Car-body and general fabrication plants need a robot that can swing heavy grippers, spot-welding guns and workpieces between stations set well apart. System integrators buy it from the maker's dealers, bolt it to a floor track and expect to service it themselves. We need a six-axis industrial robot arm for that work: a middle-priced machine, where cost matters but lost production matters more. We expect to build 1,000 a year.

It works three shifts in a plant hall with dust, oil mist and weld spatter. It must hold its pose when power fails, and limit a runaway of its main axes and its wrist bend without wrecking its structure. A forklift must be able to carry it. Users also mount valves on the forearm.

| Need | Target or limit |
|---|---|
| Payload | 150 kg, its centre of gravity 240 mm ahead of the tool flange and 100 mm off its axis |
| Reach to wrist centre | 2,610 mm |
| Base turn (A1) | full circle, no blind sector |
| Lower arm (A2) | 35° back, 80° forward |
| Elbow (A3) | 240° in all |
| Wrist A4, A5, A6 | ±300°, ±105°, ±300° |
| Speed, A1 to A3 / A4, A5 / A6 | 100 / 110 / 160°/s |
| Repeatability | ±0.3 mm |
| Mass with carriage top | 1,600 kg at most |
| Supply | 400 V three-phase, 7 kW |
| Tool flange | ISO 9409-1-125-6-M10 |
| Carriage top, supplied with the arm | 1,000 mm square, 700 mm opening; eight M20 on an 830 mm circle, 15° each side of the main directions |
| Forks | 125 × 40 mm |
| Valves on the forearm | 10 kg |
| Life of moving cables | 20,000 h |

---

**What the load asks**

The payload weighs 1,470 N. Its centre of gravity lies √(450² + 100²) = 461 mm from the wrist centre, with the flange 210 mm out. That puts 680 N m on A5. With the arm stretched it also acts 3.06 m from the base axis. These two cases, and a collision at full speed, size almost everything.

**1. Reach: 410 + 1,000 + 1,200 mm**

The shoulder stands 410 mm ahead of A1, the link arm is 1,000 mm long and the forearm 1,200 mm. With a 45 mm elbow offset this reaches 2,610 mm. The offset lets the 32 mm input shaft of the elbow drive pass under the 44 mm wrist tube: 45 − 16 − 22 leaves 7 mm.

**2. Wrist motors behind the elbow**

Motors in the wrist would need no long shafts. But three of 13 kg, moved from 0.35 m behind the elbow to 1.2 m ahead of it, add 39 × 9.81 × 1.55 = 590 N m to A3. That takes its 3,200 N m to 3,790, against 3,900 available. So they sit at the rear and drive three concentric shafts, and no cable crosses A4, A5 or A6. The price is six mitre gears, four belts and cross-coupled axes, which the controller must correct.

The innermost shaft turns at 160 × 109 / 6 = 2,900 rpm. Held only at its ends it would whirl at about 2,400 rpm, so a thin bearing in the tube around it steadies it.

**3. A gas spring for the shoulder**

Stretched level, the arm loads A2 with about 7,200 N m, more than the 5,400 N m reducer is rated for. A counterweight half a metre behind the axis would need 3,800 / (9.81 × 0.5) = 775 kg, which breaks the mass limit. I use a pulling cylinder with two nitrogen accumulators:

- 63 mm bore, 38 mm rod, 105 bar: 1,983 mm² × 10.5 MPa = 20.8 kN.
- On a 183 mm crank: 3,800 N m, leaving about 3,400.

It has a cost. With the link upright the cylinder pulls on 53 mm the wrong way, adding 1,100 N m to the 3,200 from forearm, wrist and load. A2 therefore sees its worst, about 4,300 N m, near upright.

**4. What each axis needs and gets**

| Axis | Steady need, N m | Drive, rated / peak | Motor × ratio, before losses | Reducer rating |
|---|---|---|---|---|
| A1 | acceleration only | 2,800 / 7,800 | 18 × 184 = 3,310 (the motor turns with the column) | 5,400 |
| A2 | 4,300 | 4,900 / 12,000 | 32 × 185 = 5,920 | 5,400 |
| A3 | 3,200 | 3,900 / 7,800 | 25 × 185 = 4,625 | 4,400 |
| A4 | about 710 with the head, A5 bent square | 900 / 2,000 | 8 × 159 = 1,272 | 1,000 |
| A5 | about 710 with the head | 780 / 1,800 | 8 × 159 = 1,272 | 780 |
| A6 | 150 | 500 / 1,200 | 8 × 109 = 872 | 600 |

With about 2,750 kg m² stretched out, rotor included, A1 reaches full speed in 1.75 × 2,750 / 7,800 = 0.62 s.

Cycloidal reducers with their own preloaded main bearings carry the joints. The base reducer sees about 10 kN m of tilting and takes 20. That permits a one-sided link arm: a fork would need a second wall and bearing at each joint, and would occupy the side where the A2 and A3 motors stand. Every motor has a 24 V brake that holds without power.

**5. Iron below, aluminium above**

Base and column are ductile iron, since their mass lies near A1. The housings beyond the shoulder are cast A356, with walls mostly of 14 mm in the link and 12 mm in the forearm. Static stress is low: the forearm's 180 / 154 mm neck sees 2,060 N m / 266 cm³ = 8 MPa. Stiffness and collisions set the sections. A bolted extension and wrist housing complete the forearm.

**6. Stops that fold**

A rigid stop would pass the whole blow to the castings. Each stop of A1, A2, A3 and A5 is a screwed-in aluminium cup with a polyurethane buffer. The buffer takes a touch; in a crash the wall folds at about 230 MPa, after a first peak of 310, and the cup is changed. Wall area sets the force: 177, 98, 59 and 29 kN.

A fixed A1 stop would cost part of the circle. A dog under the reducer throws a rocker over instead, which gives ±185°. A4 and A6 are limited by the controller alone.

**7. Twelve cables, three moving joints**

Each motor has a power and a resolver cable. All twelve roll as a flat-lying U in the drum around the base pedestal. Four then branch off to the A1 and A2 motors, and eight loop past shoulder and elbow in a 48 mm hose. A central cable way would have to pass the A1 motor, which stands on the axis. The drum's height leaves the U a centreline bend of only 152 mm, tighter than I would like. The elbow hose bends to opposite sides at the two ends of A3 and is a wearing part. Clamps and glands are split, so they close round a cable set that is already in place.

**Making it, at 1,000 a year**

- **Large housings:** sand cast in core packages. Hollow sections and screw bosses come in one piece; a weldment would need many seams, and die-casting tools this large would not pay back. In base, column and forearm, the seats that line reducers and main motors up are ground.
- **Smaller housings, motor guards and hose bracket:** sand cast, the hollow ones round one or two cores.
- **Drum, lids and plates:** laser-cut sheet, bent or rolled where needed; the drum is 1.9 mm steel in two halves.
- **Long shafts:** drawn 42CrMo4 tube, ground, with hardened spline ends pressed in.
- **Cups, piston, rod, pins and tool flange:** turned.
- **Hose holders:** moulded in PA6-GF30; three per arm justify the tool.
- **Carriage top:** 25.4 mm plate, plasma cut. Its own fixing to the carriage is left to the track maker.
- **Bought:** motors, reducers, gears, belts, bearings, seals, accumulators, valves and connectors.

**Assembly and service**

1. Bolt down the base; fit its stop, the A1 reducer, the column and the motor.
2. Fit the A2 reducer. Build the balancer on a bench and hang it on its rear pin, uncharged.
3. Bring on the link with the balancer rod pushed in, and screw it from behind through the open shoulder. Draw the rod into the crank and pin it; close the shoulder with motor plate and motor.
4. Screw the A3 reducer to the forearm and fit both to the link's head.
5. Bolt on the wrist, built on a bench.
6. Push in the nested tubes from the rear, add belts and motors, then the A6 motor with its shaft.
7. Lay the cables, close the covers, fill, charge and zero each axis with a gauge cartridge.

The tension of the two motor belts is read through plugged ports. The A1 cups are changed through hand holes, with the drum off.

**Check against the brief**

| Target | Verdict |
|---|---|
| Payload | met on rated torque: A2 needs 4,300 of 4,900 N m, A5 710 of 780; with only about a tenth in hand, both must be reworked with the modelled masses |
| Reach | met, 2,610 mm |
| A1; A2; A3 | met: 370°; 40° back, 93° forward; 268° |
| A4; A5; A6 | met: ±350°; ±120°; ±350° |
| Speeds | met at rated motor speed: at most 3,083 of 3,100 rpm on A1 to A3, and about 2,950 of 3,000 in the wrist with its axes turning together |
| Repeatability | to be tested |
| Mass | met on estimate: the modelled parts add up to about 1,400 of 1,600 kg, over the 1,257 kg budgeted |
| Supply | 400 V met; 7 kW missed as a peak, since A2 alone lifts with 4,300 × 1.75 = 7.5 kW. The buyer must say if a mean is meant, which is to be tested; if not, the supply must be larger |
| Flange, carriage top | met: six M10 on 125 mm, 80 mm bore; eight M20 on 830 mm, 1,000 mm square, 700 mm opening |
| Forks | met, tunnels 145 × 50 mm |
| Valves | met: 20 MPa in the top plate under 10 kg, at most 70 at its holes, against a yield of 235 |
| Dust, oil mist, spatter | to be tested; the drum is open by 5 mm under the turning skirt and needs a seal there, which isn't in the model yet |
| Cable life | to be tested; the likeliest shortfall. The elbow hose bends on 90 mm, 7.5 times its thickest cable: the cable maker must confirm that and the drum's 152 mm, or both loops must grow |
| Holding without power | met by the brakes: 60 × 185 = 11,100 N m on A2, 6,660 on A3, 1,908 on A4 and A5, 1,308 on A6, all above the steady needs |
| Runaway | to be tested: drop tests must confirm the folding forces; castings and rocker are still to be worked out for the first peaks, 238 kN on A1 |
| Cost | not costed |

Two thick places in the forearm casting, at the top plate's post and the lower motor horn, may be porous. The first castings are to be X-rayed there.

design.py (build123d, millimetres) builds the pieces and their assembly, and ends with product, the parts list, where each made piece names the folder of its shop programs. Its other words: bodies: what moves as one, the first standing still; joins: how the copies of a body hold; joints: a tree, each at 0 in the pose drawn; stops: copies that meet at the end of a range; loops: pins that close a linkage; couples: gears, screws, belts and cables; followers: pushed along until they touch; springs: their two ends; order: each copy with the way it comes from, and how far; show: about six seconds of the product at work; stands: false if it is held, hung or bolted down; mounted: what a wall, door or bench holds; pushed: stays until it is moved on; yearly: how many are made in a year; spec: the ratings, loads, sizes and flows of such a product; drives: what moves each axis; tools: tool points with their payload; harnesses: wires and cables with their ends, holds and runs, cut to length. Part 1 of 5:

FILE: design.py
"""Six-axis industrial robot for 150 kg, 2,610 mm reach, with a hydropneumatic counterbalancer and an in-line wrist."""

import math
from collections import namedtuple
from functools import cache

from build123d import *


# In each link's frame x is forward or along the link, y is to the robot's left and z is up.
UP, DOWN, FRONT, BACK, LEFT, RIGHT = (0, 0, 1), (0, 0, -1), (1, 0, 0), (-1, 0, 0), (0, 1, 0), (0, -1, 0)


def on(x=0, y=0, z=0, out=UP, turn=0):
    """A place on a face, with its own z pointing out of that face."""
    return Location(Plane((x, y, z), LEFT if out in (FRONT, BACK) else FRONT, out)) * Rot(0, 0, turn)


def polar(r, angle):
    return r * math.cos(math.radians(angle)), r * math.sin(math.radians(angle))


def spots(place, points):
    return [place * Pos(*p) for p in points]


def circle(place, d, count, z=0):
    return spots(place, [(*polar(d / 2, (k + 0.5) * 360 / count), z) for k in range(count)])


def grid(place, wide, high, z=0):
    return spots(place, [(x, y, z) for x in sorted({-wide / 2, wide / 2}) for y in sorted({-high / 2, high / 2})])


def radial(r, angle, z):
    return Rot(0, 0, angle) * on(r, 0, z, FRONT)


PLAN, SIDE, ALONG = on(), on(out=RIGHT), on(out=FRONT)  # sketch planes: (x, y), (x, z) and (y, z)
FLIP = Rot(180, 0, 0)

# Axes
A2_OUT, A2_HIGH, LINK_LENGTH, ARM_LENGTH, ARM_OFFSET, FLANGE_OUT = 410, 865, 1000, 1200, 45, 210
A2_POSE, A3_POSE, A5_POSE = -37, 55, 72  # from upright, from square, from straight; forward and down are positive
A1_RANGE, A2_RANGE, A3_RANGE, A4_RANGE, A5_RANGE, A6_RANGE = (-185, 185), (-40, 93), (-210, 58), (-350, 350), (-120, 120), (-350, 350)
BED_W, BED_T, BED_HOLE = 1000, 25.4, 700  # the top of the track's carriage, which the robot is bolted to
BASE = Pos(0, 0, BED_T) * Rot(0, 0, -90)
LINK = BASE * Pos(A2_OUT, 0, A2_HIGH) * Rot(0, A2_POSE - 90, 0)
ARM = LINK * Pos(LINK_LENGTH, 0, 0) * Rot(0, 90 + A3_POSE, 0)
TUBE = ARM * Pos(0, 0, ARM_OFFSET)  # on the A4 axis
HEAD = TUBE * Pos(ARM_LENGTH, 0, 0) * Rot(0, A5_POSE, 0)

# Fits, threads and stock
FIT, WIDE_FIT, PILOT = 0.04, 0.12, 4  # play of a spigot or two flats, taken off the shaft; that of a large spigot; depth of a register
CLOSE_FIT = 0.02  # play of the spigots that line a main motor up with its reducer
TIGHT, SNUG = 0.05, 0.01  # the oversize of a wrapped bush or drawn cup; a bearing's seat, k5 or N7
PITCH = {3: 0.5, 4: 0.7, 5: 0.8, 6: 1, 8: 1.25, 10: 1.5, 12: 1.75, 16: 2, 20: 2.5}
CLEAR = {3: 3.4, 4: 4.5, 5: 5.5, 6: 6.6, 8: 9, 10: 11, 12: 13.5, 16: 17.5, 20: 22}  # ISO 273
SINK = {5: 10, 6: 11, 8: 15, 10: 18, 12: 20, 16: 26, 20: 44}
CAP_HEAD = {3: (5.5, 2.5), 4: (7, 3), 5: (8.5, 4), 6: (10, 5), 8: (13, 6), 10: (16, 8), 12: (18, 10), 16: (24, 14)}  # ISO 4762: head, key
THIN, STRAP, PLATE = 1.9, 4.76, 6.35
DRAFT = 1  # degrees
PORT, FINE = 16, 1.5  # oil plugs and couplings, M16 x 1.5
WASHERS = {6: (6.4, 12, 1.6), 8: (8.4, 16, 1.6), 10: (10.5, 20, 2), 16: (17, 30, 3), 20: (21, 37, 3)}  # ISO 7089
PORT_SEAL, VESSEL_SEAL, PLUG_RING = (16.7, 24, 1.5), (20.7, 28, 1.5), (16.2, 20, 1.5)  # bonded seals for M16 and M20; DIN 7603 A
SPOT = 2  # the depth of a spot face in a cast skin

# Each end stop is a turned aluminium cup with a polyurethane buffer in its mouth. The buffer takes a touch at teaching speed. In a crash the wall folds over two thirds of its
# length, at about 230 MPa after a first peak of 310, and the cup is then changed. At full speed, reach and load, with rotor and weight
#   A1 4.2 kJ, 177 kN, 24 of 31 mm;  A2 3.7 kJ, 98 kN, 38 of 45 mm;  A3 1.7 kJ, 59 kN, 29 of 36 mm;  A5 0.33 kJ, 29 kN, 11 of 14 mm
Cup = namedtuple("Cup", "d bore deep m stud buffer")
A1_CUP, A2_CUP, A3_CUP, A5_CUP = Cup(50, 39, 46, 16, 20, 4), Cup(38, 30, 68, 12, 18, 6), Cup(35, 30, 54, 10, 18, 6), Cup(22, 18, 21, 8, 14, 3)
CUP_FLOOR, BUFFER_STEM, BUFFER_GRIP = 4, 6, 0.3


def stop_length(cup):
    return CUP_FLOOR + cup.deep + cup.buffer


# Cycloidal reducers; z = 0 is the case's seat, and the output faces +z
Reducer = namedtuple("Reducer", "flange_d flange_t body_d back nose_d nose out_d face input_d ratio")
MAIN_GEAR = Reducer(530, 40, 400, 70, 420, 43, 336, 50, 69, 185)
A3_GEAR = Reducer(384, 25, 300, 8, 290, 153, 240, 160, 32, 185)
A4_GEAR = Reducer(222, 50, 170, 60, 170, 51, 150, 57, 60, 159)
A5_GEAR, A5_HOLLOW = Reducer(188, 18, 150, 18, 150, 45, 120, 52, 32, 159), 96  # its back is hollow round the mitre gears
A6_GEAR = Reducer(190, 16, 140, 32, 140, 17, 120, 19, 49, 109)
A1_SEAT_Z, A2_SEAT_Y, A3_SEAT_Y, A4_SEAT_X, A5_SEAT_Y, A6_SEAT_X = 420, -90, -90, 800, -36, 174
A1_SEAT, A2_SEAT, A3_SEAT = on(z=A1_SEAT_Z), on(A2_OUT, A2_SEAT_Y, A2_HIGH, RIGHT), on(y=A3_SEAT_Y, out=RIGHT)
A4_SEAT, A5_SEAT, A6_SEAT = on(A4_SEAT_X, out=FRONT), on(y=A5_SEAT_Y, out=RIGHT), on(A6_SEAT_X, out=FRONT)
A2_OUTPUT, A3_OUTPUT, A5_OUTPUT = on(y=A2_SEAT_Y, out=RIGHT), Pos(LINK_LENGTH, 0, 0) * A3_SEAT, Pos(ARM_LENGTH, 0, 0) * A5_SEAT
# Filling and drain ports: A2's in the face of the bolt ring, A1's behind the drum, those of A3 and A4 in the rim. A5 and A6 are open to the oil of the swing head
GEAR_PORT = (10, 8, 1)  # thread, length, pitch
OIL_PORTS = {MAIN_GEAR: [on(0, 240, 36), on(0, -240, 36), radial(261, 90, 26), radial(196, 90, -58)], A3_GEAR: [radial(191, a, 12) for a in (96, 276)],
             A4_GEAR: [radial(108, a, 25) for a in (18, 270)]}
OIL_INLETS = {A5_GEAR: grid(on(z=-A5_GEAR.back, out=DOWN), 0, 136), A6_GEAR: grid(on(z=-A6_GEAR.back, out=DOWN), 0, 130)}
JACKING_HOLES = spots(on(z=MAIN_GEAR.flange_t), [polar(240, a) for a in (30, 75, 210, 255)])  # between the screws of the bolt ring

# Servo motors; z = 0 is the flange's face, and the body lies on +z
Motor = namedtuple("Motor", "square length spigot pcd m sockets power", defaults=(23,))  # power: the size of that socket, M23 or M40
MAIN_MOTOR, LONG_MOTOR, WRIST_MOTOR = Motor(190, 215, 180, 215, 12, 165), Motor(190, 295, 180, 215, 12, 195, 40), Motor(150, 215, 130, 165, 10, 165)
ELBOW_MOTOR = MAIN_MOTOR._replace(length=240)
MOTOR_SLIDE = 4  # slots let the A4 and A5 motors slide so far each way, to take their belts and to tension them
MOTOR_FLANGE, MOTOR_SHAFT_D, MOTOR_SHAFT_L, MOTOR_KEY, MOTOR_HOLLOW = 14, 32, 58, 10, 40
SOCKET_APART, SOCKET_HIGH = 44, 22
MOTOR_COLLAR, END_PLATE_D, CLAMP_HUB = 6, 44, 18  # a pulley is drawn onto its motor's collar by a plate on the shaft's end; the A6 motor's hollow shaft ends in a slit hub
ORING_SEAT = 6.4  # the spigot squeezes a 3 mm cord by a fifth

# Base
FOOT_D, FOOT_FLATS, FOOT_T, FOOT_PCD, TIER_D, DECK_Z, RIM_Z = 920, 890, 27, 830, 880, 95, 118
LOCATORS, LOCATOR_D, LOCATOR_HIGH, LOCATOR_STUD = grid(PLAN, 0, FOOT_PCD), 20, 38, (12, 18)
TUNNEL_Y, TUNNEL_TOP = (165, 310), 80
PEDESTAL_D, PEDESTAL_WALL = 446, 17
DRUM_R, DRUM_Z, BAND_Z, DRUM_GAP = 368, (96, 490), (445, 488), 0.2  # the gap between the halves is in degrees
LINER_T, LINER_Z, LINER_ANGLE = 10, (122, 399), 156  # the A1 hose slides on it; it ends below the sweep of the skirt's clamps
RIM_R, DRUM_PAD, DRUM_SLOT = DRUM_R - 3, 18, 11  # the cast rim stays clear: the halves lie on faced pads, and their holes are slots
SEAM_HALF, SEAM_SCREW = 5, (2.5, sum(BAND_Z) / 2)  # degrees, and height; a plate behind each seam closes the drum's top into a hoop
CONDUIT_AT, CONDUIT_ELBOW = (104, 365), (28, 86, 145, 42)  # a spare entry for a track's cables, which the liner shuts: bearing and height; across, out, down, bend
CONDUIT_PORT, CONDUIT_PITCH = radial(DRUM_R + THIN, *CONDUIT_AT), 46
NUT_ROOM, NUT_HOLES = 11, [(CONDUIT_AT[0], CONDUIT_AT[1] + side * CONDUIT_PITCH / 2) for side in (-1, 1)]  # the liner clears the elbow's nuts
# A shelf carries the A1 hose's upper leg over the part of the circle that its bend never reaches; both ends slope away
SHELF_R, SHELF_Z, SHELF_ANGLES, SHELF_RAMP = (268, 350), 398, (148, 232), (10, 25, 32)  # the ramp's bend radius, angle and length
KERB_R, KERB_TOP, KERB_ANGLES = (257, 265), 175, (-75, 130)  # it keeps the hose's lower leg on the circle of the upper one
POST_X, POST_HALF, POST_TOP, POST_WALL = -445, 65, 440, 12
BOX_W, BOX_H, BOX_DEEP, BOX_WALL, WINDOW_W, WINDOW_H = 220, 150, 90, 6, 96, 90
DATA_BOX, POWER_BOX = on(POST_X, 0, 362, BACK, 180), on(POST_X, 0, 205, BACK, 180)
GASKET_T, GASKET_SQUEEZE, ENTRY_D, ENTRY_Z = 2, 0.4, 50, (-26, 13)  # under each lid; the cable gland in each box's back
BOX_PORT, BOX_RIM, BOX_LID = on(BOX_W / 2, 0, BOX_DEEP, FRONT) * Rot(DRAFT, 0, 0) * Pos(0, -45), on(z=BOX_DEEP), on(z=BOX_DEEP + GASKET_T - GASKET_SQUEEZE)
SPARE_PORTS = grid(BOX_PORT * Pos(0, -17), 84, 0)
BOARD_W, BOARD_H, BOARD_T, STANDOFF = 170, 110, 1.6, 10
BOARD = DATA_BOX * BOX_LID * Pos(0, 0, -STANDOFF) * Rot(180, 0, 0)
BOARD_HOLES = [(x, y) for x in (-78, 0, 78) for y in (-48, 48)] + [(0, 0)]
BOARD_PLUGS = [(x, y) for y in (22, 2, -18) for x in (-16, 16)] + [(62, 38)]  # six resolvers, and the data socket
INSERT_W, INSERT_H, INSERT_DEEP = 112, 36, 9  # cut-out for a size 24B housing

# A1's trailing stop, in the pedestal. A dog under the reducer's output throws a rocker over, which meets a buffer a degree past each end of the range
ROCKER_X, ROCKER_Z, ROCKER_BAR, ROCKER_ENDS, ROCKER_SWING, ROCKER_PIN = 130, 145, 50.8, (-30, 168), 25.5, (20, 100)
ROCKER_AXIS, ROCKER_BOSS, ROCKER_GAP = on(ROCKER_X, 0, ROCKER_Z, FRONT), on(234, 0, ROCKER_Z, FRONT), 57.8
ROCKER_RESTS = [Pos(ROCKER_X, 0, ROCKER_Z) * Rot(side * ROCKER_SWING, 0, 0) for side in (1, -1)]
A1_BUFFERS = [rest * on(0, -side * (ROCKER_BAR / 2 + stop_length(A1_CUP)), 124, (0, side, 0)) for rest, side in zip(ROCKER_RESTS, (1, -1))]
DOG, DOG_BLOCK, DOG_FOOT, DOG_NOSE = A1_SEAT * on(-108, 0, 1 - MAIN_GEAR.back, DOWN), (88.9, 127, 80), 32, 32
HAND_HOLES, HAND_HOLE = [radial(PEDESTAL_D / 2, a, 245) for a in (105, -105)], (130, 120, 45)  # the cups are changed through these, with the drum off

# Column
SKIRT_D, SKIRT_Z, HUB_D, PLINTH_Z = 920, (495, 510), 370, 526
SHOULDER_R, SHOULDER_WALL, SHOULDER_Y, SHOULDER_BACK, LEG_X = 290, 17, -148, (108, 160), 425  # the far side leans in toward the top
SHOULDER = on(A2_OUT, 0, A2_HIGH, RIGHT)
A1_MOTOR, MOTOR_PAD_R = on(z=516, turn=180), 117
PLATE_Y, PLATE_D, PLATE_T, PLATE_SPIGOT = 5, 340, 20, 288
MOTOR_PLATE = on(A2_OUT, PLATE_Y, A2_HIGH, LEFT, 90)
A2_MOTOR = MOTOR_PLATE * Pos(0, 0, PLATE_T)
EYE, EYE_BOSS = on(445, 68, 1156), (60, 32)  # it lifts the column; the whole robot is lifted by its fork tunnels
WALL_Y, WALL_TOP, RIB_X = (-195, -173), 730, (-326, -26)
SUPPLY, SUPPLY_W, SUPPLY_H, SUPPLY_RISE = on(sum(RIB_X) / 2, -262, 635, RIGHT), 330, 122, 24  # its top edge follows the cylinder
COUPLINGS = [(x, z) for x in (-105, 50, 85) for z in (40, -26)]  # for a tool's air and water; the hoses to them are left out
SUPPLY_CAPS, SUPPLY_CAP = spots(on(z=PLATE), [(-22, 36), (-22, -24)]), (44, 24)  # they shut the places for two electric sockets
HOOD_X, HOOD_Y, HOOD_TOP = (170, 232), (-385, -245), 570
TOOLING_D = 6.6  # holes that hold castings on the mill
TOOLING = [on(*polar(290, a), SKIRT_Z[1]) for a in range(85, 200, 10)]
HOOD_VENT = on(85, -310, HOOD_TOP)  # its cap airs the cable hood and the drum
BASE_HOSE_D, HOSE_D, CLAMP_HIGH, CLAMP_LONG, CLAMP_T, CLAMP_HOLES, CLAMP_TOP, CLAMP_GRIP = 61, 48, 48, 88, 30, 74, 84, 19
CHANNEL_R, LOOP_LOW, LOOP_HIGH = 312, 145, (235, 145)  # the A1 hose's circle, and the bearings of its clamps on the deck and under the skirt
FOOT_BRACKET = on(275, -292, SKIRT_Z[1])
FOOT_CLAMP = on(298, -292, 598, RIGHT, -32)
BRACKET_TUBE, BRACKET_TUBE_SEAT = (63.5, 3.175, 84), FOOT_BRACKET * on(58, PLATE, 50, LEFT)  # across, wall, long; it ends short of the track of the A2 stop lug
DECK_CLAMP, SKIRT_CLAMPS = on(*polar(CHANNEL_R, LOOP_LOW), DECK_Z, UP, LOOP_LOW), [on(*polar(CHANNEL_R, a), SKIRT_Z[0], DOWN, -a) for a in LOOP_HIGH]

# Counterbalancer; x runs from the rear pin to the crank pin
BALANCER_Y, PIVOT, CRANK = -255, (-375, 803), (-55, 175)
REACH = (BASE.inverse() * LINK * Pos(CRANK[0], 0, CRANK[1])).position - Vector(PIVOT[0], 0, PIVOT[1])
BALANCER = BASE * Pos(PIVOT[0], BALANCER_Y, PIVOT[1]) * Rot(0, -math.degrees(math.atan2(REACH.Z, REACH.X)), 0)
ROD = BALANCER * Pos(REACH.length, 0, 0)
PIN_D, PIN_L, PIN_HEAD, BUSH_D, BUSH_L, STUD, STUD_PITCH, STUD_L = 40, 92, 50, 44, 40, 24, 2, 26
STUD_HOLE = STUD_L + 2 * STUD_PITCH
REAR_PIN, CRANK_PIN = on(PIVOT[0], -285.5, PIVOT[1], RIGHT), on(CRANK[0], -305.5, CRANK[1], RIGHT)
EYE_R, EYE_W, EYE_SPOT, ROD_EYE_R, ROD_EYE_W, ROD_NECK, BLOCK = 62, 60, 2, 36, 44, 70, 100
BARREL_D, BORE_D, BARREL_X, BARREL_SEAT, GLAND_X = 73.025, 63, (95, 400), 5, (388, 450)
# The barrel's ends are turned, and stand on 600 mm2 each: four tie rods at 25 kN (60 N m) press them with 170 MPa, and 160 bar lift with 47 kN
BARREL_END, BARREL_CHAMFER = (72, 14), (0.7, 2)  # across or deep, and long
BARREL_GROOVE, BARREL_RING, BACK_UP_T = (76.8, 3.5, 5.5), (71, 3), 1.4  # in the gland: floor, place, width; its O-ring and back-up ring
ROD_D, ROD_L, PISTON_L, CHARGE_BAR = 38, 350, 50, 105  # the piston stays 10 off the gland with the A2 stop folded flat; it pulls 21 kN, which takes 3,800 N m off A2 at full reach
ROD_FLATS, BARREL_LEAD, PISTON_D = (32, 14), (1, 4), 62.4  # across and long; the seals' lead-in, deep and long
SEAL_GROOVE, BAND_GROOVES = (52, 23, 4.2), [(60, z, 9.7) for z in (5, 35.3)]  # floor, place, width; ISO 7425-1 and ISO 10766
ROD_SEAL, ROD_SEAL_X, GUIDE, GUIDE_D, GUIDE_Z = (46, 7), 426, on(GLAND_X[1], out=FRONT), 74, (-16.5, 12)  # the guide closes the rod seal's groove
VESSEL_D, VESSEL_L, VESSEL_Y, VESSEL_Z, GALLERY_X = 174, 274, (-55, 123), 140, 414
VESSEL_STUD, PORT_FACE = 20, 28  # the accumulators' threads; the spot face of each port
WIPER, CUFF_GROOVE = (46, 5), (35, 18, 23)  # the wiper's seat in the guide; the rod's groove for the bead of the bellows
VESSELS = [on(GLAND_X[0], y, VESSEL_Z, BACK) for y in VESSEL_Y]
GAUGE, BREATHER = on(GALLERY_X, SPOT - BLOCK / 2, 0, RIGHT), on(78, -BLOCK / 2, 0, RIGHT)
BLEED_PORT, DRAIN_PORT = on(GALLERY_X, 0, VESSEL_Z + 30 - SPOT), on(GALLERY_X, VESSEL_Y[0] - 35 + SPOT, VESSEL_Z, RIGHT)
FILL_PORT, RELIEF_PORT = on(GALLERY_X, SPOT - BLOCK / 2, 64, RIGHT), on(GALLERY_X, VESSEL_Y[1] + 30 - SPOT, VESSEL_Z, LEFT)
GLAND_PORTS = [FILL_PORT, DRAIN_PORT, GAUGE, BLEED_PORT, RELIEF_PORT]
NIPPLE, GREASE_WAY, GREASE_GROOVES = on(-EYE_R, out=BACK), 40.5, (10, 30)  # each pin is drilled from its head to one of its bush's two grooves
STRAP_Y, STRAP_W, STRAP_R = 18, 60, 8
STRAP_PATH = [(52, BLOCK / 2 + STRAP / 2), (108, BLOCK / 2 + STRAP / 2), (108, 236), (385, 236), (GLAND_X[1] + STRAP / 2, 180), (GLAND_X[1] + STRAP / 2, 112)]

# Link arm. Rows: x, outer face, inner face, front ridge, front and rear edge of the outer face, rear face
LINK_ROWS = [(-15, -410, -180, -198, -130, 138, 166), (690, -410, -172, -150, -88, 106, 134), (740, -410, -170, -130, -82, 102, 128),
             (900, -410, -165, -92, -60, 80, 100)]
LINK_WALL, LINK_HUB_R, LINK_HEAD_R, LINK_HEAD_Y, LINK_FACE = 14, 212, 165, (-135, -315), -410
LINK_RIM, LINK_BLEND = 24, 90  # the wall at the mouth and under the elbow; the radius by which the side walls run into the head
HUB_POCKETS, HUB_POCKET_PCD, HUB_POCKET_COUNT = A2_OUTPUT * Rot(0, 0, -8), 324, 14
LINK_BOSS = on(500, -166, 0, LEFT)  # the casting rests on it while it is marked out
HEAD_FLOOR, PRESSURE_RING = A3_OUTPUT * Pos(0, 0, A3_GEAR.face + 33), (172, 236)  # a steel ring spreads the load of the A3 output screws
COVER, COVER_X, COVER_HALF = on(0, LINK_FACE, 4, RIGHT), (36, 770), 60
LINK_CLAMP_X, HOLDER_X = (490, 585), (76, 736)
LINK_CLAMPS = [COVER * Pos(x, 0) * Rot(180, 0, 90) for x in LINK_CLAMP_X]
HOLDER_R, HOLDER_BORE, HOLDER_W, HOLDER_FOOT, HOLDER_WALL, HOLDER_STEM = 64, 74, 48, 88, 4, 26
LINK_TOOLING = spots(on(y=-197, out=RIGHT), [(-70, -30), (-70, 10), (-35, -70), (-35, 10)]) + [on(822, -148, z, LEFT) for z in (-30, -10, 10, 30)]  # at hub and elbow

# End stops of A2 and A3. A lug of the link meets a cup on a cast abutment, one degree past the range
LUG_LONG, ABUTMENT, A2_STOP_R, A3_STOP_R, A2_STOP_OUT, A3_STOP_OUT = 56, (46, 54, 19), 300, 232, 155, 120  # an abutment is wide, long, and high over its cup's axis
A2_LUG, LUG_HALF, TRACK_Y = 124, 7, (114, 130)  # degrees; the column's wall is set back where that lug runs
A3_LUG_END = 102  # out from the middle plane
Stop = namedtuple("Stop", "angle side place seat")


def end_stop(joint, lug, side, r, z, cup):
    """The place is the middle of the struck face; the cup lies along its +y."""
    angle = lug + side * (LUG_HALF + 1)
    place = joint * Rot(0, 0, angle) * on(r, 0, z, turn=90 - side * 90)
    return Stop(angle, side, place, place * on(y=stop_length(cup), out=RIGHT))


A2_STOPS = [end_stop(SHOULDER, 90 - end + A2_LUG, side, A2_STOP_R, A2_STOP_OUT, A2_CUP) for end, side in zip(A2_RANGE, (1, -1))]
A3_STOPS = [end_stop(SIDE, end - 90, side, A3_STOP_R, A3_STOP_OUT, A3_CUP) for end, side in zip(A3_RANGE, (-1, 1))]

# Forearm. Rows: x, half width, bottom, top, corner radius
ARM_BACK, ARM_FRONT, ARM_WALL, MOTOR_PITCH, BULKHEAD_X, STOP_RIB_X = -240, 495, 12, 170, (-150, -134), (190, 234)
ARM_ROWS = [(ARM_BACK, 85, -205, 295, 20), (-130, 85, -192, 277, 24), (0, 85, -168, 250, 32), (125, 87, -130, 216, 48), (240, 93, -94, 186, 66),
            (360, 97, -68, 160, 84), (480, 96, -51, 141, 93)]
ARM_FLANGE_D, ARM_REGISTER, EXTENSION_END, EXTENSION_REGISTER, TUBE_D, NECK_D, COLLAR_D = 226, 170, 665, 190, 218, 180, 189
A3_MOTOR = on(y=92, out=LEFT, turn=180)
ARM_PAD = on(-216, -77, 208, RIGHT)  # a clamping pad
WRIST_MOTORS = [on(ARM_BACK, 0, ARM_OFFSET + z, BACK) for z in (MOTOR_PITCH, -MOTOR_PITCH, 0)]  # A4, A5, A6
TOP = Pos(64, 0, 326) * Rot(0, 9, 0)  # underside of the top plate
TOP_L, TOP_W, TOP_REAR, TOP_FRONT, TOP_HOLES, SPACER = 596, 110, -274, 254, 80, (63.5, 101.6, 64)
GUARD_Y, GUARD_HIGH, GUARD_WALL = (-88, 204), 76, 6
UPPER_GUARD, LOWER_GUARD = (-520, 312, 1), (-556, -208, -1)  # rear end, rim, side
BOW_FRONT, BOW_BACK, BOW_Y, BOW_SCREW_X = -330, (-505, -655, -545), (114, 194), (-460, -380)  # its back at the top, the bulge and the bottom
BRACKET, BRACKET_ROOT, BRACKET_END, BRACKET_Z = on(332, -ARM_FLANGE_D / 2, 64, RIGHT), 352, (316, -471), 76
ELBOW_CLAMP, ELBOW_PAD = on(318, -220, BRACKET_Z - 8, BACK, 90), 16
ARM_HOLDER = on(*BRACKET_END, 100)
HOLDERS = [(LINK, COVER * Pos(x, 0, PLATE + HOLDER_STEM) * Rot(0, 0, -90)) for x in HOLDER_X] + [(ARM, ARM_HOLDER)]
ARM_TOOLING = [on(x, side * y, z, (0, side, 0)) for side in (1, -1) for x, y, z in ((-204, 73, 305), (-204, 64, -236), (287, 57, 195))]
CLIP_HIGH, CLIP_OUT = 20, 28
ARM_CLIP, COLUMN_CLIP = on(10, 92, 185, LEFT), on(-40, 196, SKIRT_Z[1])
BELT_PORTS = [on(x, 87, ARM_OFFSET + side * MOTOR_PITCH / 2, LEFT) for x, side in ((-180, 1), (-205, -1))]  # a gauge reads each motor belt's tension here

# Wrist, along the A4 axis. Rows: x, right, left, half height, corner radius
WRIST_X = A4_SEAT_X + A4_GEAR.face
NECK_ROWS = [(WRIST_X - PILOT, -89, 89, 89, 87), (890, -92, 86, 87, 76), (950, -98, 76, 82, 44), (1012, -100, 68, 74, 28), (1068, -100, 52, 38, 20)]
CHEEK_X, CHEEK_HALF, CHEEK_Y, LID_Y = (864, 1278), 78, (-112, -57), 92
COVER_ROWS = [(112, 864, 1278, 78), (136, 865, 1277, 77), (145, 880, 1274, 75), (153, 900, 1269, 70), (160, 924, 1262, 63), (165, 945, 1253, 54)]  # out from the middle, rear, front, half height
COVER_ROOM = [(104, 871, 1255, 57), (136, 873, 1253, 56), (160, 956, 1241, 53)]
LID, LID_L, LID_H = on(957, LID_Y, 0, LEFT), 182, 108
SWING_R, SWING_Y, CAP_T, NOSE_R = 103, (-55, 130), 27, 93
CAP, CAP_PLUG = on(y=SWING_Y[1], out=LEFT), on(z=CAP_T - SPOT)
FLANGE_D, FLANGE_PCD, FLANGE_BORE, FLANGE_PIN = 160, 125, 80, 10  # ISO 9409-1-125-6-M10
FLANGE_T = FLANGE_OUT - A6_SEAT_X - A6_GEAR.face
FLANGE = A6_SEAT * Pos(0, 0, A6_GEAR.face)
SIGHT_PLUG = on(700, 0, TUBE_D / 2 - 1)  # the fitter sees and guides the long shafts into their splines through it
CAP_RING = (165, 2)  # the O-ring under the head cap
A5_BUFFERS = [Pos(ARM_LENGTH, 0, 0) * Rot(0, end + side, 0) * on(145, 0, -side * (90 + stop_length(A5_CUP)), (0, 0, side)) for end, side in zip(A5_RANGE, (-1, 1))]
A5_OVERRUN, CHEEK_RELIEF = 7, [(0, -130), (180, -130), (94, 0, 60), (180, 130), (0, 130)]  # degrees past the range with a cup folded; the nose is cut back to clear the cheek
NOSE_HOLES = [ALONG * radial(NOSE_R - 2, a, 152) for a in (112.5, 180, 247.5)]  # for the clips of a tool's hose
HEAD_MARKS = [on(out=LEFT) * radial(SWING_R, -a, 104) for a in (50, 80, 110)]  # spots for a measuring target

# Zeroing. A probe on each cartridge pushes its pin into a notch, which lies under it with A1 ahead, the link upright, the forearm square and the wrist straight
GAUGE_REACH, NOTCH_D = 22, 8  # from a cartridge's seat to the notched face; the pin at rest stays 2 clear
A1_GAUGE, NOTCH_POST = on(-410, 35, SKIRT_Z[1]), (15.875, 64)  # in the skirt, over a post on the base
A2_GAUGE, A2_NOTCH = [joint * on(*polar(306, a + A2_LUG), TRACK_Y[0] + z, DOWN) for joint, a, z in ((SHOULDER, 90, 0), (SIDE, 0, GAUGE_REACH))]
A3_GAUGE, A3_NOTCH = A3_OUTPUT * radial(A3_GEAR.nose_d / 2 + GAUGE_REACH, 60, 110), radial(A3_GEAR.nose_d / 2, 150, 110)
A4_NOTCH = Rot(0, 0, -54) * Pos(108, 0, A4_GEAR.flange_t)
A4_GAUGE = A4_SEAT * A4_NOTCH * Pos(0, 0, GAUGE_REACH)
A5_GAUGE, A5_NOTCH = on(-SWING_R - 12, CHEEK_Y[1] + GAUGE_REACH, 0, LEFT, 180), on(ARM_LENGTH - SWING_R - 12, CHEEK_Y[1], 0, LEFT)
A6_NOTCH, GAUGE_HOLDER = radial(FLANGE_D / 2, 0, 6), on(FLANGE.position.X + 6, NOSE_R + 3, 0, LEFT)
A6_GAUGE = GAUGE_HOLDER * Pos(0, 0, PLATE)
# Pins clock the notched reducer cases and the castings between them
CLOCK_PIN = (8, 16)
A3_PIN, EXTENSION_PIN, HOUSING_PIN, A4_PIN = A3_SEAT * Pos(-178, 0), on(ARM_FRONT, 0, -103, FRONT), on(EXTENSION_END - PILOT, 0, -80, FRONT), A4_SEAT * Pos(0, 99)

# Wrist drive train
A5_CROSS, A6_CROSS = 910.5, 1000.5  # where the cross shafts meet the A4 axis; this leaves each wrist belt 1 of slack
MITRE_M, MITRE_Z, MITRE_FACE, MITRE_TOE, MITRE_BACK, MITRE_END = 3, 20, 13, 22, 41, 53
SHAFT_D, INNER_BORE, MIDDLE_D, MIDDLE_BORE, OUTER_D, OUTER_BORE, FLAT = 17, 10.66, 31.75, 22.75, 44, 37.85, 1
SPLINE_M, SPLINE_PLAY, A4_SPLINE, A5_SPLINE, A6_SPLINE = 0.8, 0.03, 53, 37, 18  # involute splines: module, backlash, teeth; the last passes the lip of its seal
# Retaining rings: groove, thickness, width; DIN 471 on the shafts, spiral rings on the tubes; the last lies in a bore
CIRCLIPS, CLIP_END = {17: (16.2, 1, 2.3), MIDDLE_D: (30.8, 0.8, 2.2), 32: (31, 0.64, 2.2), 50: (48.6, 0.8, 3), 57.15: (58.9, 0.8, -3.2)}, 4  # from a shaft's end to its hub
END_FLOAT = 2  # the long shafts are held at the rear, and slide in splines at the front
BELT_PITCH, BELT_W, PULLEY_W, ARM_TEETH, WRIST_TEETH, PULLEY_HUB = 10, 16, 20, 24, 20, 48  # AT10
A5_BELT_X, A4_BELT_X, A5_BELT_Y, A6_BELT_Y, CROSS_BEARING_Y = -215, -190, -114, -137, -88
R20_X, HUB_END_X = A4_BELT_X + 3, ARM_BACK + MOTOR_SHAFT_L + 1
OUTER_X, MIDDLE_X, INNER_X = (-172, 790), (A5_BELT_X - CLIP_END, A5_CROSS - MITRE_TOE - END_FLOAT), (ARM_BACK - MOTOR_HOLLOW, A6_CROSS + MITRE_END - END_FLOAT)
A5_STEADY_X, A6_STEADY_X, TUBE_GEAR_X = 510, 708, A5_CROSS - MITRE_END
STEADY_SEAT, SLIDING = (A6_STEADY_X - 6, A6_STEADY_X + 10), 0.04  # the seat on the A6 shaft; the A5 tube is ground to f6 all along
IDLER_TEETH, IDLER_HUB, IDLER_THROW, IDLER_Z, IDLER_HIGH = 15, 29, 6, 18, 23  # turning its eccentric hub lifts a wrist belt by 6 to 18, which takes up 0.4 to 3.1
IDLERS = [on(x, y + 2, IDLER_Z, RIGHT, turn) for x, y, turn in ((1130, A5_BELT_Y, 160), (1068, A6_BELT_Y, 20))]
B6003, B6005, B6910, B6810 = (17, 22.8, 35, 10), (25, 32, 47, 12), (50, 57, 72, 12), (50, 56, 65, 7)  # bore, inner ring, outside, width
R20, B2420, B6703 = (31.75, 39, 57.15, 12.7), (31.75, 34.5, 38.1, 4), (17, 19.5, 23, 4)
NEEDLES, SEAL, SWING_SEAL, SEAL_GRIP, RELIEF = (17, 23, 12), (17, 30, 7), (17, 23, 3), 0.25, 0.3
NEEDLE_SEAT = NEEDLES[2] + SWING_SEAL[2] + 1
TUBE_SEAL = (17, 32, 7)  # in the nose of the A5 tube's gear, on the A6 shaft: it keeps the gears' grease out of the spline and the tubes
RETAINER, RETAINER_D = on(BULKHEAD_X[0], 0, ARM_OFFSET, BACK), (60, 102)  # it shuts in the bearing that locates both tubes
MITRE_WAY, SLEEVE_FLANGE, SLEEVE_Z = 66, 88, (100, 106)  # a bore that a mitre gear passes; the sleeve of the A6 cross shaft
A5_SHAFT, A6_SHAFT, SWING_SHAFT = [on(x, out=RIGHT, turn=180 / MITRE_Z) for x in (A5_CROSS, A6_CROSS, ARM_LENGTH)]

# Sets of screws: thread, length, what they pass through, the places under their heads, and the frame of those places
Screws = namedtuple("Screws", "m length grip places frame")
MAIN_PCD, MAIN_TAPS, MAIN_THROUGH = 480, 300, 230
FOOT_BOLTS = Screws(20, 50, 24, spots(PLAN, [(*polar(FOOT_PCD / 2, a + b), 24) for a in range(0, 360, 90) for b in (-15, 15)]), BASE)
A1_CASE = Screws(16, 50, 23, circle(A1_SEAT, MAIN_PCD, 24, 23), BASE)
A1_GRIP = SKIRT_Z[1] - SPOT + WASHERS[16][2] - A1_SEAT_Z - MAIN_GEAR.face  # on hardened washers in spot faces, which bear 280 MPa
A1_OUT = Screws(16, 65, A1_GRIP, circle(A1_SEAT, MAIN_TAPS, 24, MAIN_GEAR.face + A1_GRIP)[3:21], BASE)
A2_CASE = Screws(16, 50, 23, circle(A2_SEAT, MAIN_PCD, 24, 23), BASE)
A2_LINK = Screws(16, 90, 60, circle(A2_OUTPUT, MAIN_THROUGH, 16, MAIN_GEAR.face - 60), LINK)
A3_CASE = Screws(10, 45, 25, circle(A3_SEAT, 356, 30, 25), ARM)
A3_LINK = Screws(12, 60, 33 + PLATE, [p for k, p in enumerate(circle(HEAD_FLOOR, 204, 27, PLATE)) if k % 9 > 1], LINK)
A4_CASE = Screws(8, 65, 50, circle(A4_SEAT, 198, 20, 50), TUBE)
A4_WRIST = Screws(10, 50, 29, circle(A4_SEAT, 116, 12, A4_GEAR.face - 29), TUBE)
A5_CASE = Screws(8, 25, 9, circle(A5_SEAT, 169, 16, 9)[1:-1], HEAD)
A5_WRIST = Screws(10, 30, 15, circle(A5_OUTPUT, 88, 12, A5_GEAR.face + 15), TUBE)
A6_CASE = Screws(6, 20, 9, circle(A6_SEAT, 164, 16, 9), HEAD)
A6_FLANGE = Screws(8, 20, 8, circle(FLANGE, 99, 12, 8), HEAD)
A2_LINK, A4_WRIST = [s._replace(places=[p * Rot(180, 0, 0) for p in s.places]) for s in (A2_LINK, A4_WRIST)]  # driven from behind the reducer


def motor_screws(motor, places, frame):
    return Screws(motor.m, 30, MOTOR_FLANGE, [p for place in places for p in circle(place, motor.pcd, 4, MOTOR_FLANGE)], frame)


def clamp_screws(places, frame, length=30):
    return Screws(6, length, CLAMP_GRIP, [p for place in places for p in grid(place, CLAMP_HOLES, 0, CLAMP_GRIP)], frame)


A1_MOTOR_SET, A2_MOTOR_SET = motor_screws(MAIN_MOTOR, [A1_MOTOR], BASE), motor_screws(LONG_MOTOR, [A2_MOTOR], BASE)
A3_MOTOR_SET, WRIST_MOTOR_SET = motor_screws(ELBOW_MOTOR, [A3_MOTOR], ARM), motor_screws(WRIST_MOTOR, WRIST_MOTORS, ARM)
DECK_CLAMP_SET, SKIRT_CLAMP_SET, FOOT_CLAMP_SET = clamp_screws([DECK_CLAMP], BASE), clamp_screws(SKIRT_CLAMPS, BASE), clamp_screws([FOOT_CLAMP], BASE, 25)
LINK_CLAMP_SET = Screws(6, 70, PLATE + CLAMP_HIGH, [p for place in LINK_CLAMPS for p in grid(place * FLIP, CLAMP_HOLES, 0, PLATE)], LINK)  # they shut the clamps from outside
ELBOW_CLAMP_SET = Screws(6, 80, ELBOW_PAD + CLAMP_HIGH, grid(ELBOW_CLAMP * FLIP, CLAMP_HOLES, 0, ELBOW_PAD), ARM)
DOG_SET = Screws(16, 40, 15, grid(DOG, 58, 86, 15), BASE)
GUIDE_SET = Screws(5, 16, 6, circle(GUIDE * Rot(0, 0, 45), 60, 4, 6), BALANCER)
GAUGE_HOLDER_SET = Screws(6, 16, PLATE, grid(A6_GAUGE * Pos(-44, 0), 18, 0), HEAD)
PLATE_SET = Screws(8, 35, PLATE_T, circle(MOTOR_PLATE, 316, 8, PLATE_T), BASE)
DRUM_ANGLES, DRUM_SCREW_Z = (8, 58, 112, 161), 107
DRUM_HOLES = [(a, DRUM_SCREW_Z) for a in DRUM_ANGLES] + [(DRUM_ANGLES[-1], z) for z in (180, 384)]  # round the rim, and up the post
DRUM_SET = Screws(6, 12, THIN, [radial(DRUM_R + THIN, side * a, z) for side in (1, -1) for a, z in DRUM_HOLES], BASE)
DRUM_PADS = [p * Pos(0, 0, -THIN - 0.1) for p in DRUM_SET.places]
SEAM_HOLES = [(a, SEAM_SCREW[1]) for a in (SEAM_SCREW[0], 180 - SEAM_SCREW[0])]
SEAM_SET = Screws(6, 8, 2 * THIN, [radial(DRUM_R + 2 * THIN, side * a, z) for side in (1, -1) for a, z in SEAM_HOLES], BASE)
SHELF_SET = Screws(6, 16, STRAP, [Rot(0, 0, a) * on(280, 0, SHELF_Z + STRAP) for a in (154, 190, 226)], BASE)
CONDUIT_SET = Screws(4, 12, 5, grid(CONDUIT_PORT, 0, CONDUIT_PITCH, 5), BASE)
BOX_SET = Screws(6, 16, BOX_WALL, [p for box in (DATA_BOX, POWER_BOX) for p in grid(box, 80, 112, BOX_WALL)], BASE)
BOX_LID_SET = Screws(6, 16, PLATE, [p for box in (DATA_BOX, POWER_BOX) for p in grid(box * BOX_LID, BOX_W - 22, BOX_H - 22, PLATE)], BASE)
BOARD_SET = Screws(3, 6, BOARD_T, spots(BOARD * Pos(0, 0, BOARD_T), BOARD_HOLES), BASE)
INSERT_SET = Screws(4, 12, 6, grid(POWER_BOX * BOX_LID, 130, 32, PLATE + 6), BASE)
EARTH_WASHER = WASHERS[6]
FRAME_EARTH_SET = Screws(6, 16, BOX_WALL + EARTH_WASHER[2], [box * Pos(0, 56, BOX_WALL + EARTH_WASHER[2]) for box in (DATA_BOX, POWER_BOX)], BASE)
LID_EARTH_SET = Screws(6, 8, EARTH_WASHER[2], [POWER_BOX * BOX_LID * on(86, 42, -EARTH_WASHER[2], DOWN)], BASE)
SUPPLY_SET = Screws(8, 20, PLATE, grid(SUPPLY, RIB_X[1] - RIB_X[0], 90, PLATE), BASE)
FOOT_BRACKET_SET = Screws(8, 20, PLATE, grid(FOOT_BRACKET * Pos(-5, 52), 44, 0, PLATE), BASE)
TIE_SET, TIE_ROD_L = Screws(12, 357, 337, grid(on(BLOCK, out=FRONT), 72, 72, 337), BALANCER), 370  # the places are those of the nuts
STRAP_SET = Screws(8, 16, STRAP, [on(66, STRAP_Y - 8, BLOCK / 2 + STRAP), on(GLAND_X[1] + STRAP, STRAP_Y + 8, 132, FRONT)], BALANCER)
COVER_SET = Screws(8, 20, PLATE, [p for x in (130, 270, 360, 690) for p in grid(COVER * Pos(x, 0), 0, 60, PLATE)], LINK)
WIDE_WASHER = (10.5, 30, 2.5)  # ISO 7093 M10
LINK_HOLDER_SET = Screws(10, 55, PLATE + HOLDER_STEM + HOLDER_WALL, [COVER * Pos(x, 0) * Rot(180, 0, 0) for x in HOLDER_X], LINK)
ARM_HOLDER_SET = Screws(10, 55, 32 + HOLDER_WALL, [ARM_HOLDER * Pos(0, 0, -32) * Rot(180, 0, 0)], ARM)
BRACKET_SET = Screws(8, 25, 12, grid(BRACKET, 108, 68, 12), ARM)
TOP_REAR_SET = Screws(10, 25, PLATE, grid(TOP * Pos(TOP_REAR, 0), 0, TOP_HOLES, PLATE), ARM)
TOP_FRONT_SET = Screws(10, 90, PLATE + SPACER[2], grid(TOP * Pos(TOP_FRONT, 0), 0, TOP_HOLES, PLATE), ARM)
GUARD_SET = Screws(8, 25, 12, [p for _, rim, side in (UPPER_GUARD, LOWER_GUARD) for p in grid(on(ARM_BACK, 0, rim + side * 18, BACK), 50, 0, 12)], ARM)
BOW_SET = Screws(10, 50, 32, [on(x, sum(BOW_Y) / 2, rim + side * 32, (0, 0, side)) for _, rim, side in (UPPER_GUARD, LOWER_GUARD) for x in BOW_SCREW_X], ARM)
TUBE_FLANGE = 15
TUBE_GRIP = TUBE_FLANGE + WASHERS[8][2]
EXTENSION_SET = Screws(8, 30, TUBE_GRIP, circle(on(ARM_FRONT, out=FRONT), 206, 20, TUBE_GRIP), TUBE)
HOUSING_SET = Screws(8, 35, TUBE_GRIP, circle(on(EXTENSION_END, out=FRONT), 153, 16, TUBE_GRIP - PILOT), TUBE)
SIDE_COVER_SET = Screws(6, 40, 26, spots(on(y=CHEEK_Y[0] - 26, out=RIGHT), [(x, z) for x in range(905, 1200, 70) for z in (-66, 66)]
                                         + [(ARM_LENGTH + polar(66, a)[0], polar(66, a)[1]) for a in (-50, 0, 50)]), TUBE)
LID_SET = Screws(6, 16, STRAP, spots(LID * Pos(0, 0, STRAP), [(x, y) for x in (-66, 0, 66) for y in (-45, 45)]), TUBE)
A5_IDLER_SET, A6_IDLER_SET = [Screws(8, length, 14 + CHEEK_Y[0] - place.position.Y, [place * Pos(IDLER_THROW, 0, 14)], TUBE) for place, length in zip(IDLERS, (25, 50))]
SLEEVE_SET = Screws(5, 16, 6, circle(A6_SHAFT, 77, 4, SLEEVE_Z[1]), TUBE)
CAP_SET = Screws(6, 25, 14, circle(CAP, 180, 12, 14), HEAD)
RETAINER_SET = Screws(5, 16, STRAP, circle(RETAINER, 90, 4, STRAP), ARM)
A4_PULLEY_SET, A5_PULLEY_SET = [Screws(12, 30, STRAP + 1, [on(HUB_END_X + STRAP, 0, place.position.Z, FRONT)], ARM) for place in WRIST_MOTORS[:2]]
HUB_CLAMP_SET = Screws(5, 16, 6.75, [WRIST_MOTORS[2] * on(14, 6, 6 - CLAMP_HUB, LEFT)], ARM)
ARM_CLIP_SET, COLUMN_CLIP_SET = [Screws(6, 12, 2, [place * Pos(0, CLIP_OUT, 2)], frame) for place, frame in ((ARM_CLIP, ARM), (COLUMN_CLIP, BASE))]


# ---------------------------------------------------------------- features

CUT, KEEP = Mode.SUBTRACT, Mode.INTERSECT
Cut = namedtuple("Cut", "kind place d depth more")
CUTS = []  # the hole table: each machined hole and bore is listed as it is modelled


def outline(corners, place=PLAN):
    """A sketch through corners (u, v) or (u, v, radius)."""
    points, stops = [Vector(*c[:2]) for c in corners], []
    for k, (corner, p) in enumerate(zip(corners, points)):
        if len(corner) < 3 or not corner[2]:
            stops.append([p])
            continue
        a, b = (points[k - 1] - p).normalized(), (points[(k + 1) % len(points)] - p).normalized()
        half = math.acos(a.dot(b)) / 2
        run = corner[2] / math.tan(half)
        stops.append([p + a * run, p + (a + b).normalized() * corner[2] * (1 / math.sin(half) - 1), p + b * run])
    edges = []
    for stop, after in zip(stops, stops[1:] + stops[:1]):
        edges += [Edge.make_three_point_arc(*stop)] if len(stop) == 3 else []
        edges += [Edge.make_line(stop[-1], after[0])] if (stop[-1] - after[0]).length > 1e-6 else []
    return place * Face(Wire(edges))


def box(u0, u1, v0, v1, r=0, r1=None):
    """The corners of a rectangle; r1 is the radius at the u1 end, if it differs."""
    r1 = r if r1 is None else r1
    return [(u0, v0, r), (u1, v0, r1), (u1, v1, r1), (u0, v1, r)]


def centred(wide, high, r=0):
    return box(-wide / 2, wide / 2, -high / 2, high / 2, r)


def each(places):
    return places if isinstance(places, list) else [places]


def pad(places, corners, z0, z1, mode=Mode.ADD):
    """Extrudes an outline from z0 to z1 at each place."""
    for place in each(places):
        extrude(outline(corners, place * Pos(0, 0, z0)), z1 - z0, dir=Plane(place).z_dir, mode=mode)


def drafted(place, corners, *ends, draft=DRAFT):
    """A block that narrows from a parting at the place toward each end; the corners run anticlockwise."""
    points = [Vector(*c[:2]) for c in corners]
    runs = [(b - a).normalized() for a, b in zip(points[-1:] + points, points)]
    inward = [Vector(UP).cross(a + b) / (1 + a.dot(b)) * math.tan(math.radians(draft)) for a, b in zip(runs, runs[1:] + runs[:1])]
    rows = [outline([(*tuple(p + v * abs(z))[:2], *c[2:]) for p, v, c in zip(points, inward, corners)], place * Pos(0, 0, z)) for z in sorted((0, *ends))]
    return Solid.make_loft([row.outer_wire() for row in rows], True)


def boss(places, d, z0, z1, mode=Mode.ADD):
    """A cylinder from z0 to z1 at each place."""
    with Locations(*[place * Pos(0, 0, (z0 + z1) / 2) for place in each(places)]):
        Cylinder(d / 2, abs(z1 - z0), mode=mode)


def spin(places, corners, mode=Mode.ADD):
    """Revolves a half section (radius, z) about the z axis of each place."""
    body = Solid.revolve(outline(corners, SIDE), 360, Axis.Z)
    add([place * body for place in each(places)], mode=mode)


def sector(place, radii, z, angles, mode=Mode.ADD):
    revolve(outline(box(*radii, *z), place * Rot(0, 0, angles[0]) * SIDE), Axis(place.position, Plane(place).z_dir), angles[1] - angles[0], mode=mode)

def point_of(d):
    return d / 2 / math.tan(math.radians(59))  # a drill's point of 118 degrees


def drill(places, d, depth, above=0):
    CUTS.extend(Cut("drill", p, d, depth, above) for p in each(places))
    spin(places, [(0, above), (d / 2, above), (d / 2, -depth), (0, -depth - point_of(d))], CUT)


def ream(place, d, depth):
    """A reamed through hole."""
    CUTS.append(Cut("ream", place, d, depth, 0))
    boss(place, d, -depth, 0, CUT)


def notch(place):
    """The V that a gauge cartridge's pin drops into."""
    drill(place, NOTCH_D, 0.5)


def pin_hole(place, mate=False):
    """A clocking pin is tight in one piece and free in its mate."""
    drill(place * FLIP if mate else place, CLOCK_PIN[0] + 0.3 * mate, CLOCK_PIN[1] / 2 + mate)


def tap_drill(m, pitch):
    return round(m - pitch + 0.01, 1)


def tap(places, m, depth, pitch=None, above=0):
    pitch = pitch or PITCH[m]
    core, floor = tap_drill(m, pitch), depth + 3 * pitch
    CUTS.extend(Cut("tap", p, m, depth, pitch) for p in each(places))
    spin(places, [(0, above), (m / 2, above), (m / 2, -depth), (core / 2, -depth), (core / 2, -floor), (0, -floor - point_of(core))], CUT)


def sink(places, d, high):
    """A counterbore or spot face that ends at the place."""
    CUTS.extend(Cut("sink", p, d, 0, high) for p in each(places))
    boss(places, d, 0, high, CUT)


def bore(place, d, depth, inner=0, lead=0.5):
    """A seat with a flat floor and a lead-in; inner is the opening in that floor."""
    CUTS.append(Cut("bore", place, d, depth, (inner, lead)))
    spin(place, [(0, 0), *([(d / 2 + lead, 0), (d / 2, -lead)] if lead else [(d / 2, 0)]), (d / 2, -depth), (0, -depth)], CUT)


def some(screws, first, last):
    return screws._replace(places=screws.places[first:last])


def heads(screws, origin=PLAN):
    return [origin.inverse() * p for p in screws.places]


def mouths(screws, origin=PLAN):
    return [p * Pos(0, 0, -screws.grip) for p in heads(screws, origin)]


def thread_depth(screws):
    return math.ceil(screws.length - screws.grip + 2 * PITCH[screws.m])


def tap_for(screws, origin=PLAN, depth=None):
    tap(mouths(screws, origin), screws.m, depth or thread_depth(screws))


def clear_for(screws, origin=PLAN, sunk=0, through=None):
    drill(heads(screws, origin), CLEAR[screws.m], (through or screws.grip) + 1, sunk)
    if sunk:
        sink(heads(screws, origin), SINK[screws.m], sunk)


def clear_from_joint(screws, origin=PLAN):
    """Clearance holes that are drilled from the mating face."""
    drill([p * Rot(180, 0, 0) for p in mouths(screws, origin)], CLEAR[screws.m], screws.grip + 1)


def pierce(screws, origin=PLAN):
    """Clearance holes that are cut with the outline, or come with a bought part."""
    boss(heads(screws, origin), CLEAR[screws.m], -screws.grip - 1, 1, CUT)


def abutments(stops, cup, deep):
    """The block behind each cup."""
    (wide, long, high), seat = ABUTMENT, stop_length(cup)
    block = [(wide / 2, 0, 0), (wide / 2 - 8, long / 2, 20), (-26, long, 10), (-wide / 2 - seat / 3, long, 6), (-wide / 2 - 4, 0, 0)]
    for stop in stops:
        pad(stop.place, [(u * stop.side, seat + v, r) for u, v, r in block], -deep, high)


def cup_seats(places, cup):
    tap(places, cup.m, cup.stud + 3)


def stop_lug(r, root=()):
    """The outline of a lug with radial flanks."""
    flank = [*root, *[(u, u * math.tan(math.radians(LUG_HALF)), 3) for u in (r - LUG_LONG / 2 - 3, r + LUG_LONG / 2 + 1)]]
    return flank + [(u, -v, k) for u, v, k in flank[::-1]]


# ---------------------------------------------------------------- base

def make_mounting_plate():
    with BuildPart() as part:
        pad(PLAN, centred(BED_W, BED_W, 30), 0, BED_T)
        boss(PLAN, BED_HOLE, 0, BED_T, CUT)
        tap_for(FOOT_BOLTS, Pos(0, 0, -BED_T))
        tap([p * Pos(0, 0, BED_T) for p in LOCATORS], LOCATOR_STUD[0], BED_T + 4)
    return part.part


@cache
def base_skin():
    with BuildPart() as skin:
        spin(PLAN, [(0, 0), (FOOT_D / 2, 0), (FOOT_D / 2 - 1, FOOT_T, 5), (TIER_D / 2, FOOT_T, 5), (TIER_D / 2 - 10, DECK_Z, 8), (RIM_R, DECK_Z),
                    (RIM_R, RIM_Z), (RIM_R - 5, RIM_Z), (RIM_R - 6, DECK_Z), (PEDESTAL_D / 2 + 6, DECK_Z, 20), (PEDESTAL_D / 2, A1_SEAT_Z - 60, 20),
                    (MAIN_GEAR.flange_d / 2 - 2, A1_SEAT_Z - 44, 6), (MAIN_GEAR.flange_d / 2 - 2, A1_SEAT_Z), (0, A1_SEAT_Z)])
        pad(PLAN, centred(FOOT_FLATS, FOOT_FLATS), -1, A1_SEAT_Z + 1, KEEP)
        for side in (0, 180):  # pockets for the holding-down bolts
            pad(Rot(0, 0, side), box(-165, 165, DRUM_R + 3, 500, 20), FOOT_T, RIM_Z, CUT)
            for y in (-110, 110):
                pad(Rot(0, 0, side), box(DRUM_R, 500, y - 38, y + 38, 12), FOOT_T, RIM_Z, CUT)
        for side in (1, -1):  # lugs on the rim and a flange on the post for the drum's screws, and lugs for the hose shelf
            pad([radial(RIM_R, side * a, 0) for a in DRUM_ANGLES[:-1]], box(-12, 12, DECK_Z - 1, RIM_Z), -11, -1)
            flange = [(-DRUM_R - 4, POST_HALF - POST_WALL), (18 - DRUM_R, POST_HALF - POST_WALL, 6), (*polar(RIM_R - 11, 158), 4), polar(RIM_R, 158), polar(RIM_R, 169), (-DRUM_R - 4, POST_HALF - 2)]
            pad(PLAN, [(c[0], side * c[1], *c[2:]) for c in flange], DECK_Z - 1, SHELF_Z)
        boss(DRUM_PADS, DRUM_PAD, -6, 0)
        pad(mouths(SHELF_SET), box(-30, 14, -14, 14, 0, 10), -20, 0)
        pad(PLAN, box(POST_X, -DRUM_R, -POST_HALF, POST_HALF, 8, 0), FOOT_T - 8, POST_TOP)
        boss(ROCKER_BOSS, 50, -20, 0)
        sector(PLAN, KERB_R, (DECK_Z - 1, KERB_TOP), KERB_ANGLES)
    return skin.part


@cache
def base_room():
    inner = PEDESTAL_D / 2 - PEDESTAL_WALL
    with BuildPart() as mouths_:  # the fork tunnels lie open outside the drum
        for side in (0, 180):
            pad(Rot(0, 0, side), box(-520, 520, *TUNNEL_Y), TUNNEL_TOP - 12, DECK_Z + 10)
        boss(PLAN, 2 * DRUM_R + 10, 0, RIM_Z, CUT)
    with BuildPart() as room:
        boss(PLAN, 2 * DRUM_R - 24, -40, TUNNEL_TOP)  # the foot is hollow between the tunnels' walls
        for y0, y1 in ((TUNNEL_Y[0] - 15, TUNNEL_Y[0] + 1), (TUNNEL_Y[1] - 1, TUNNEL_Y[1] + 15)):
            pad([PLAN, Rot(0, 0, 180)], box(-400, 400, y0, y1), -40, TUNNEL_TOP, CUT)
        spin(PLAN, [(0, 0), (145, 0), (145, DECK_Z), (inner + 6, DECK_Z, 10), (inner, A1_SEAT_Z - 30), (190, A1_SEAT_Z - 20), (190, A1_SEAT_Z + 40), (0, A1_SEAT_Z + 40)])
        for side in (0, 180):
            pad(Rot(0, 0, side) * ALONG, box(*TUNNEL_Y, FOOT_T + 1, TUNNEL_TOP - 2, 6), -520, 520)
        add(mouths_.part)
        pad([PLAN, Rot(0, 0, 180)], box(DRUM_R + 2, 412, -54, 54, 10), -40, TUNNEL_TOP)
        boss(grid(PLAN, 386, 708), 34, -40, TUNNEL_TOP)
        pad(PLAN, box(POST_X + POST_WALL, 20 - DRUM_R, POST_WALL - POST_HALF, POST_HALF - POST_WALL, 4), RIM_Z + 4, POST_TOP - POST_WALL)
        pad(PLAN, box(POST_X + POST_WALL, -RIM_R - 1, POST_WALL - POST_HALF, POST_HALF - POST_WALL, 4, 0), DECK_Z, RIM_Z + 4)  # the post's floor is no thicker than the deck
        pad([DATA_BOX, POWER_BOX], centred(WINDOW_W, WINDOW_H, 10), -20, 40)
        # the trailing stop's fork and buffer seats, the way to A1's drain plug, and a boss for the notch post
        pad(ROCKER_AXIS, [(-50, TUNNEL_TOP - ROCKER_Z), (50, TUNNEL_TOP - ROCKER_Z), (28, 30, 24), (-28, 30, 24)], -52, 100, CUT)
        pad(ROCKER_AXIS, centred(120, 88), -ROCKER_GAP / 2, ROCKER_GAP / 2)
        boss(A1_BUFFERS, A1_CUP.d + 10, -110, 0, CUT)
        for side, seat in zip((-1, 1), A1_BUFFERS):  # a rib takes each seat's thrust down to the deck
            pad(on(ROCKER_X, out=FRONT), [(side * 112, TUNNEL_TOP), (side * 190, TUNNEL_TOP), (side * 190, seat.position.Z - 30), (side * 146, seat.position.Z - 22)], -9, 9, CUT)
        pad(HAND_HOLES, centred(*HAND_HOLE), -40, 20)
        boss(A1_SEAT * OIL_PORTS[MAIN_GEAR][-1], 30, 0, 80)
        boss(A1_GAUGE, 44, -96, 0, CUT)
    return room.part


def make_base_frame():
    with BuildPart() as part:
        add(base_skin())
        add(base_room(), mode=CUT)
        bore(A1_SEAT, MAIN_GEAR.body_d, 30, MAIN_GEAR.body_d)
        tap_for(A1_CASE)
        clear_for(FOOT_BOLTS, sunk=4)
        drill([p * Rot(180, 0, 0) for p in LOCATORS], LOCATOR_D, FOOT_T + 2)
        tap_for(BOX_SET, depth=15)
        tap_for(FRAME_EARTH_SET, depth=15)
        tap_for(DRUM_SET, depth=24)
        tap_for(SHELF_SET, depth=22)
        tap_for(DECK_CLAMP_SET, depth=18)
        cup_seats(A1_BUFFERS, A1_CUP)
        drill(ROCKER_BOSS, ROCKER_PIN[0] + 2, 60, KERB_R[1] - ROCKER_BOSS.position.X)
        ream(ROCKER_BOSS, ROCKER_PIN[0] - 0.03, 172)
        drill(on(*tuple(A1_GAUGE.position)[:2], POST_TOP), 16, POST_TOP - SKIRT_Z[1] + GAUGE_REACH + NOTCH_POST[1])
    return part.part


def make_stop_rocker():
    with BuildPart() as part:
        pad(PLAN, centred(ROCKER_BAR, ROCKER_BAR), *ROCKER_ENDS)
        drill(on(ROCKER_BAR / 2, out=FRONT), ROCKER_PIN[0] + 0.5, ROCKER_BAR + 1)
    return part.part


def make_stop_dog():
    with BuildPart() as part:
        pad(PLAN, centred(*DOG_BLOCK[:2]), 0, DOG_FOOT)
        pad(PLAN, centred(DOG_BLOCK[0], DOG_NOSE), DOG_FOOT, DOG_BLOCK[2])
        clear_for(DOG_SET, DOG, sunk=DOG_FOOT - DOG_SET.grip)
    return part.part


def crush_cup(cup):
    top = CUP_FLOOR + cup.deep
    with BuildPart() as part:
        spin(PLAN, stud_end(0, -1, cup.m, PITCH[cup.m], cup.stud) + [(cup.d / 2, 0), (cup.d / 2, top), (cup.bore / 2, top), (cup.bore / 2, CUP_FLOOR), (0, CUP_FLOOR)])
    return part.part


def make_a1_crush_cup():
    return crush_cup(A1_CUP)


def make_a2_crush_cup():
    return crush_cup(A2_CUP)


def make_a3_crush_cup():
    return crush_cup(A3_CUP)


def make_a5_crush_cup():
    return crush_cup(A5_CUP)


def make_notch_post():
    with BuildPart() as part:
        boss(PLAN, NOTCH_POST[0], -NOTCH_POST[1], 0)
        notch(PLAN)
    return part.part


def arc_wall(r, z, angles, thick=THIN):
    sector(PLAN, (r, r + thick), z, angles)


NOTCH_ANGLE, NOTCH_Z = 169, POST_TOP + 2  # where the drum's halves clear the post
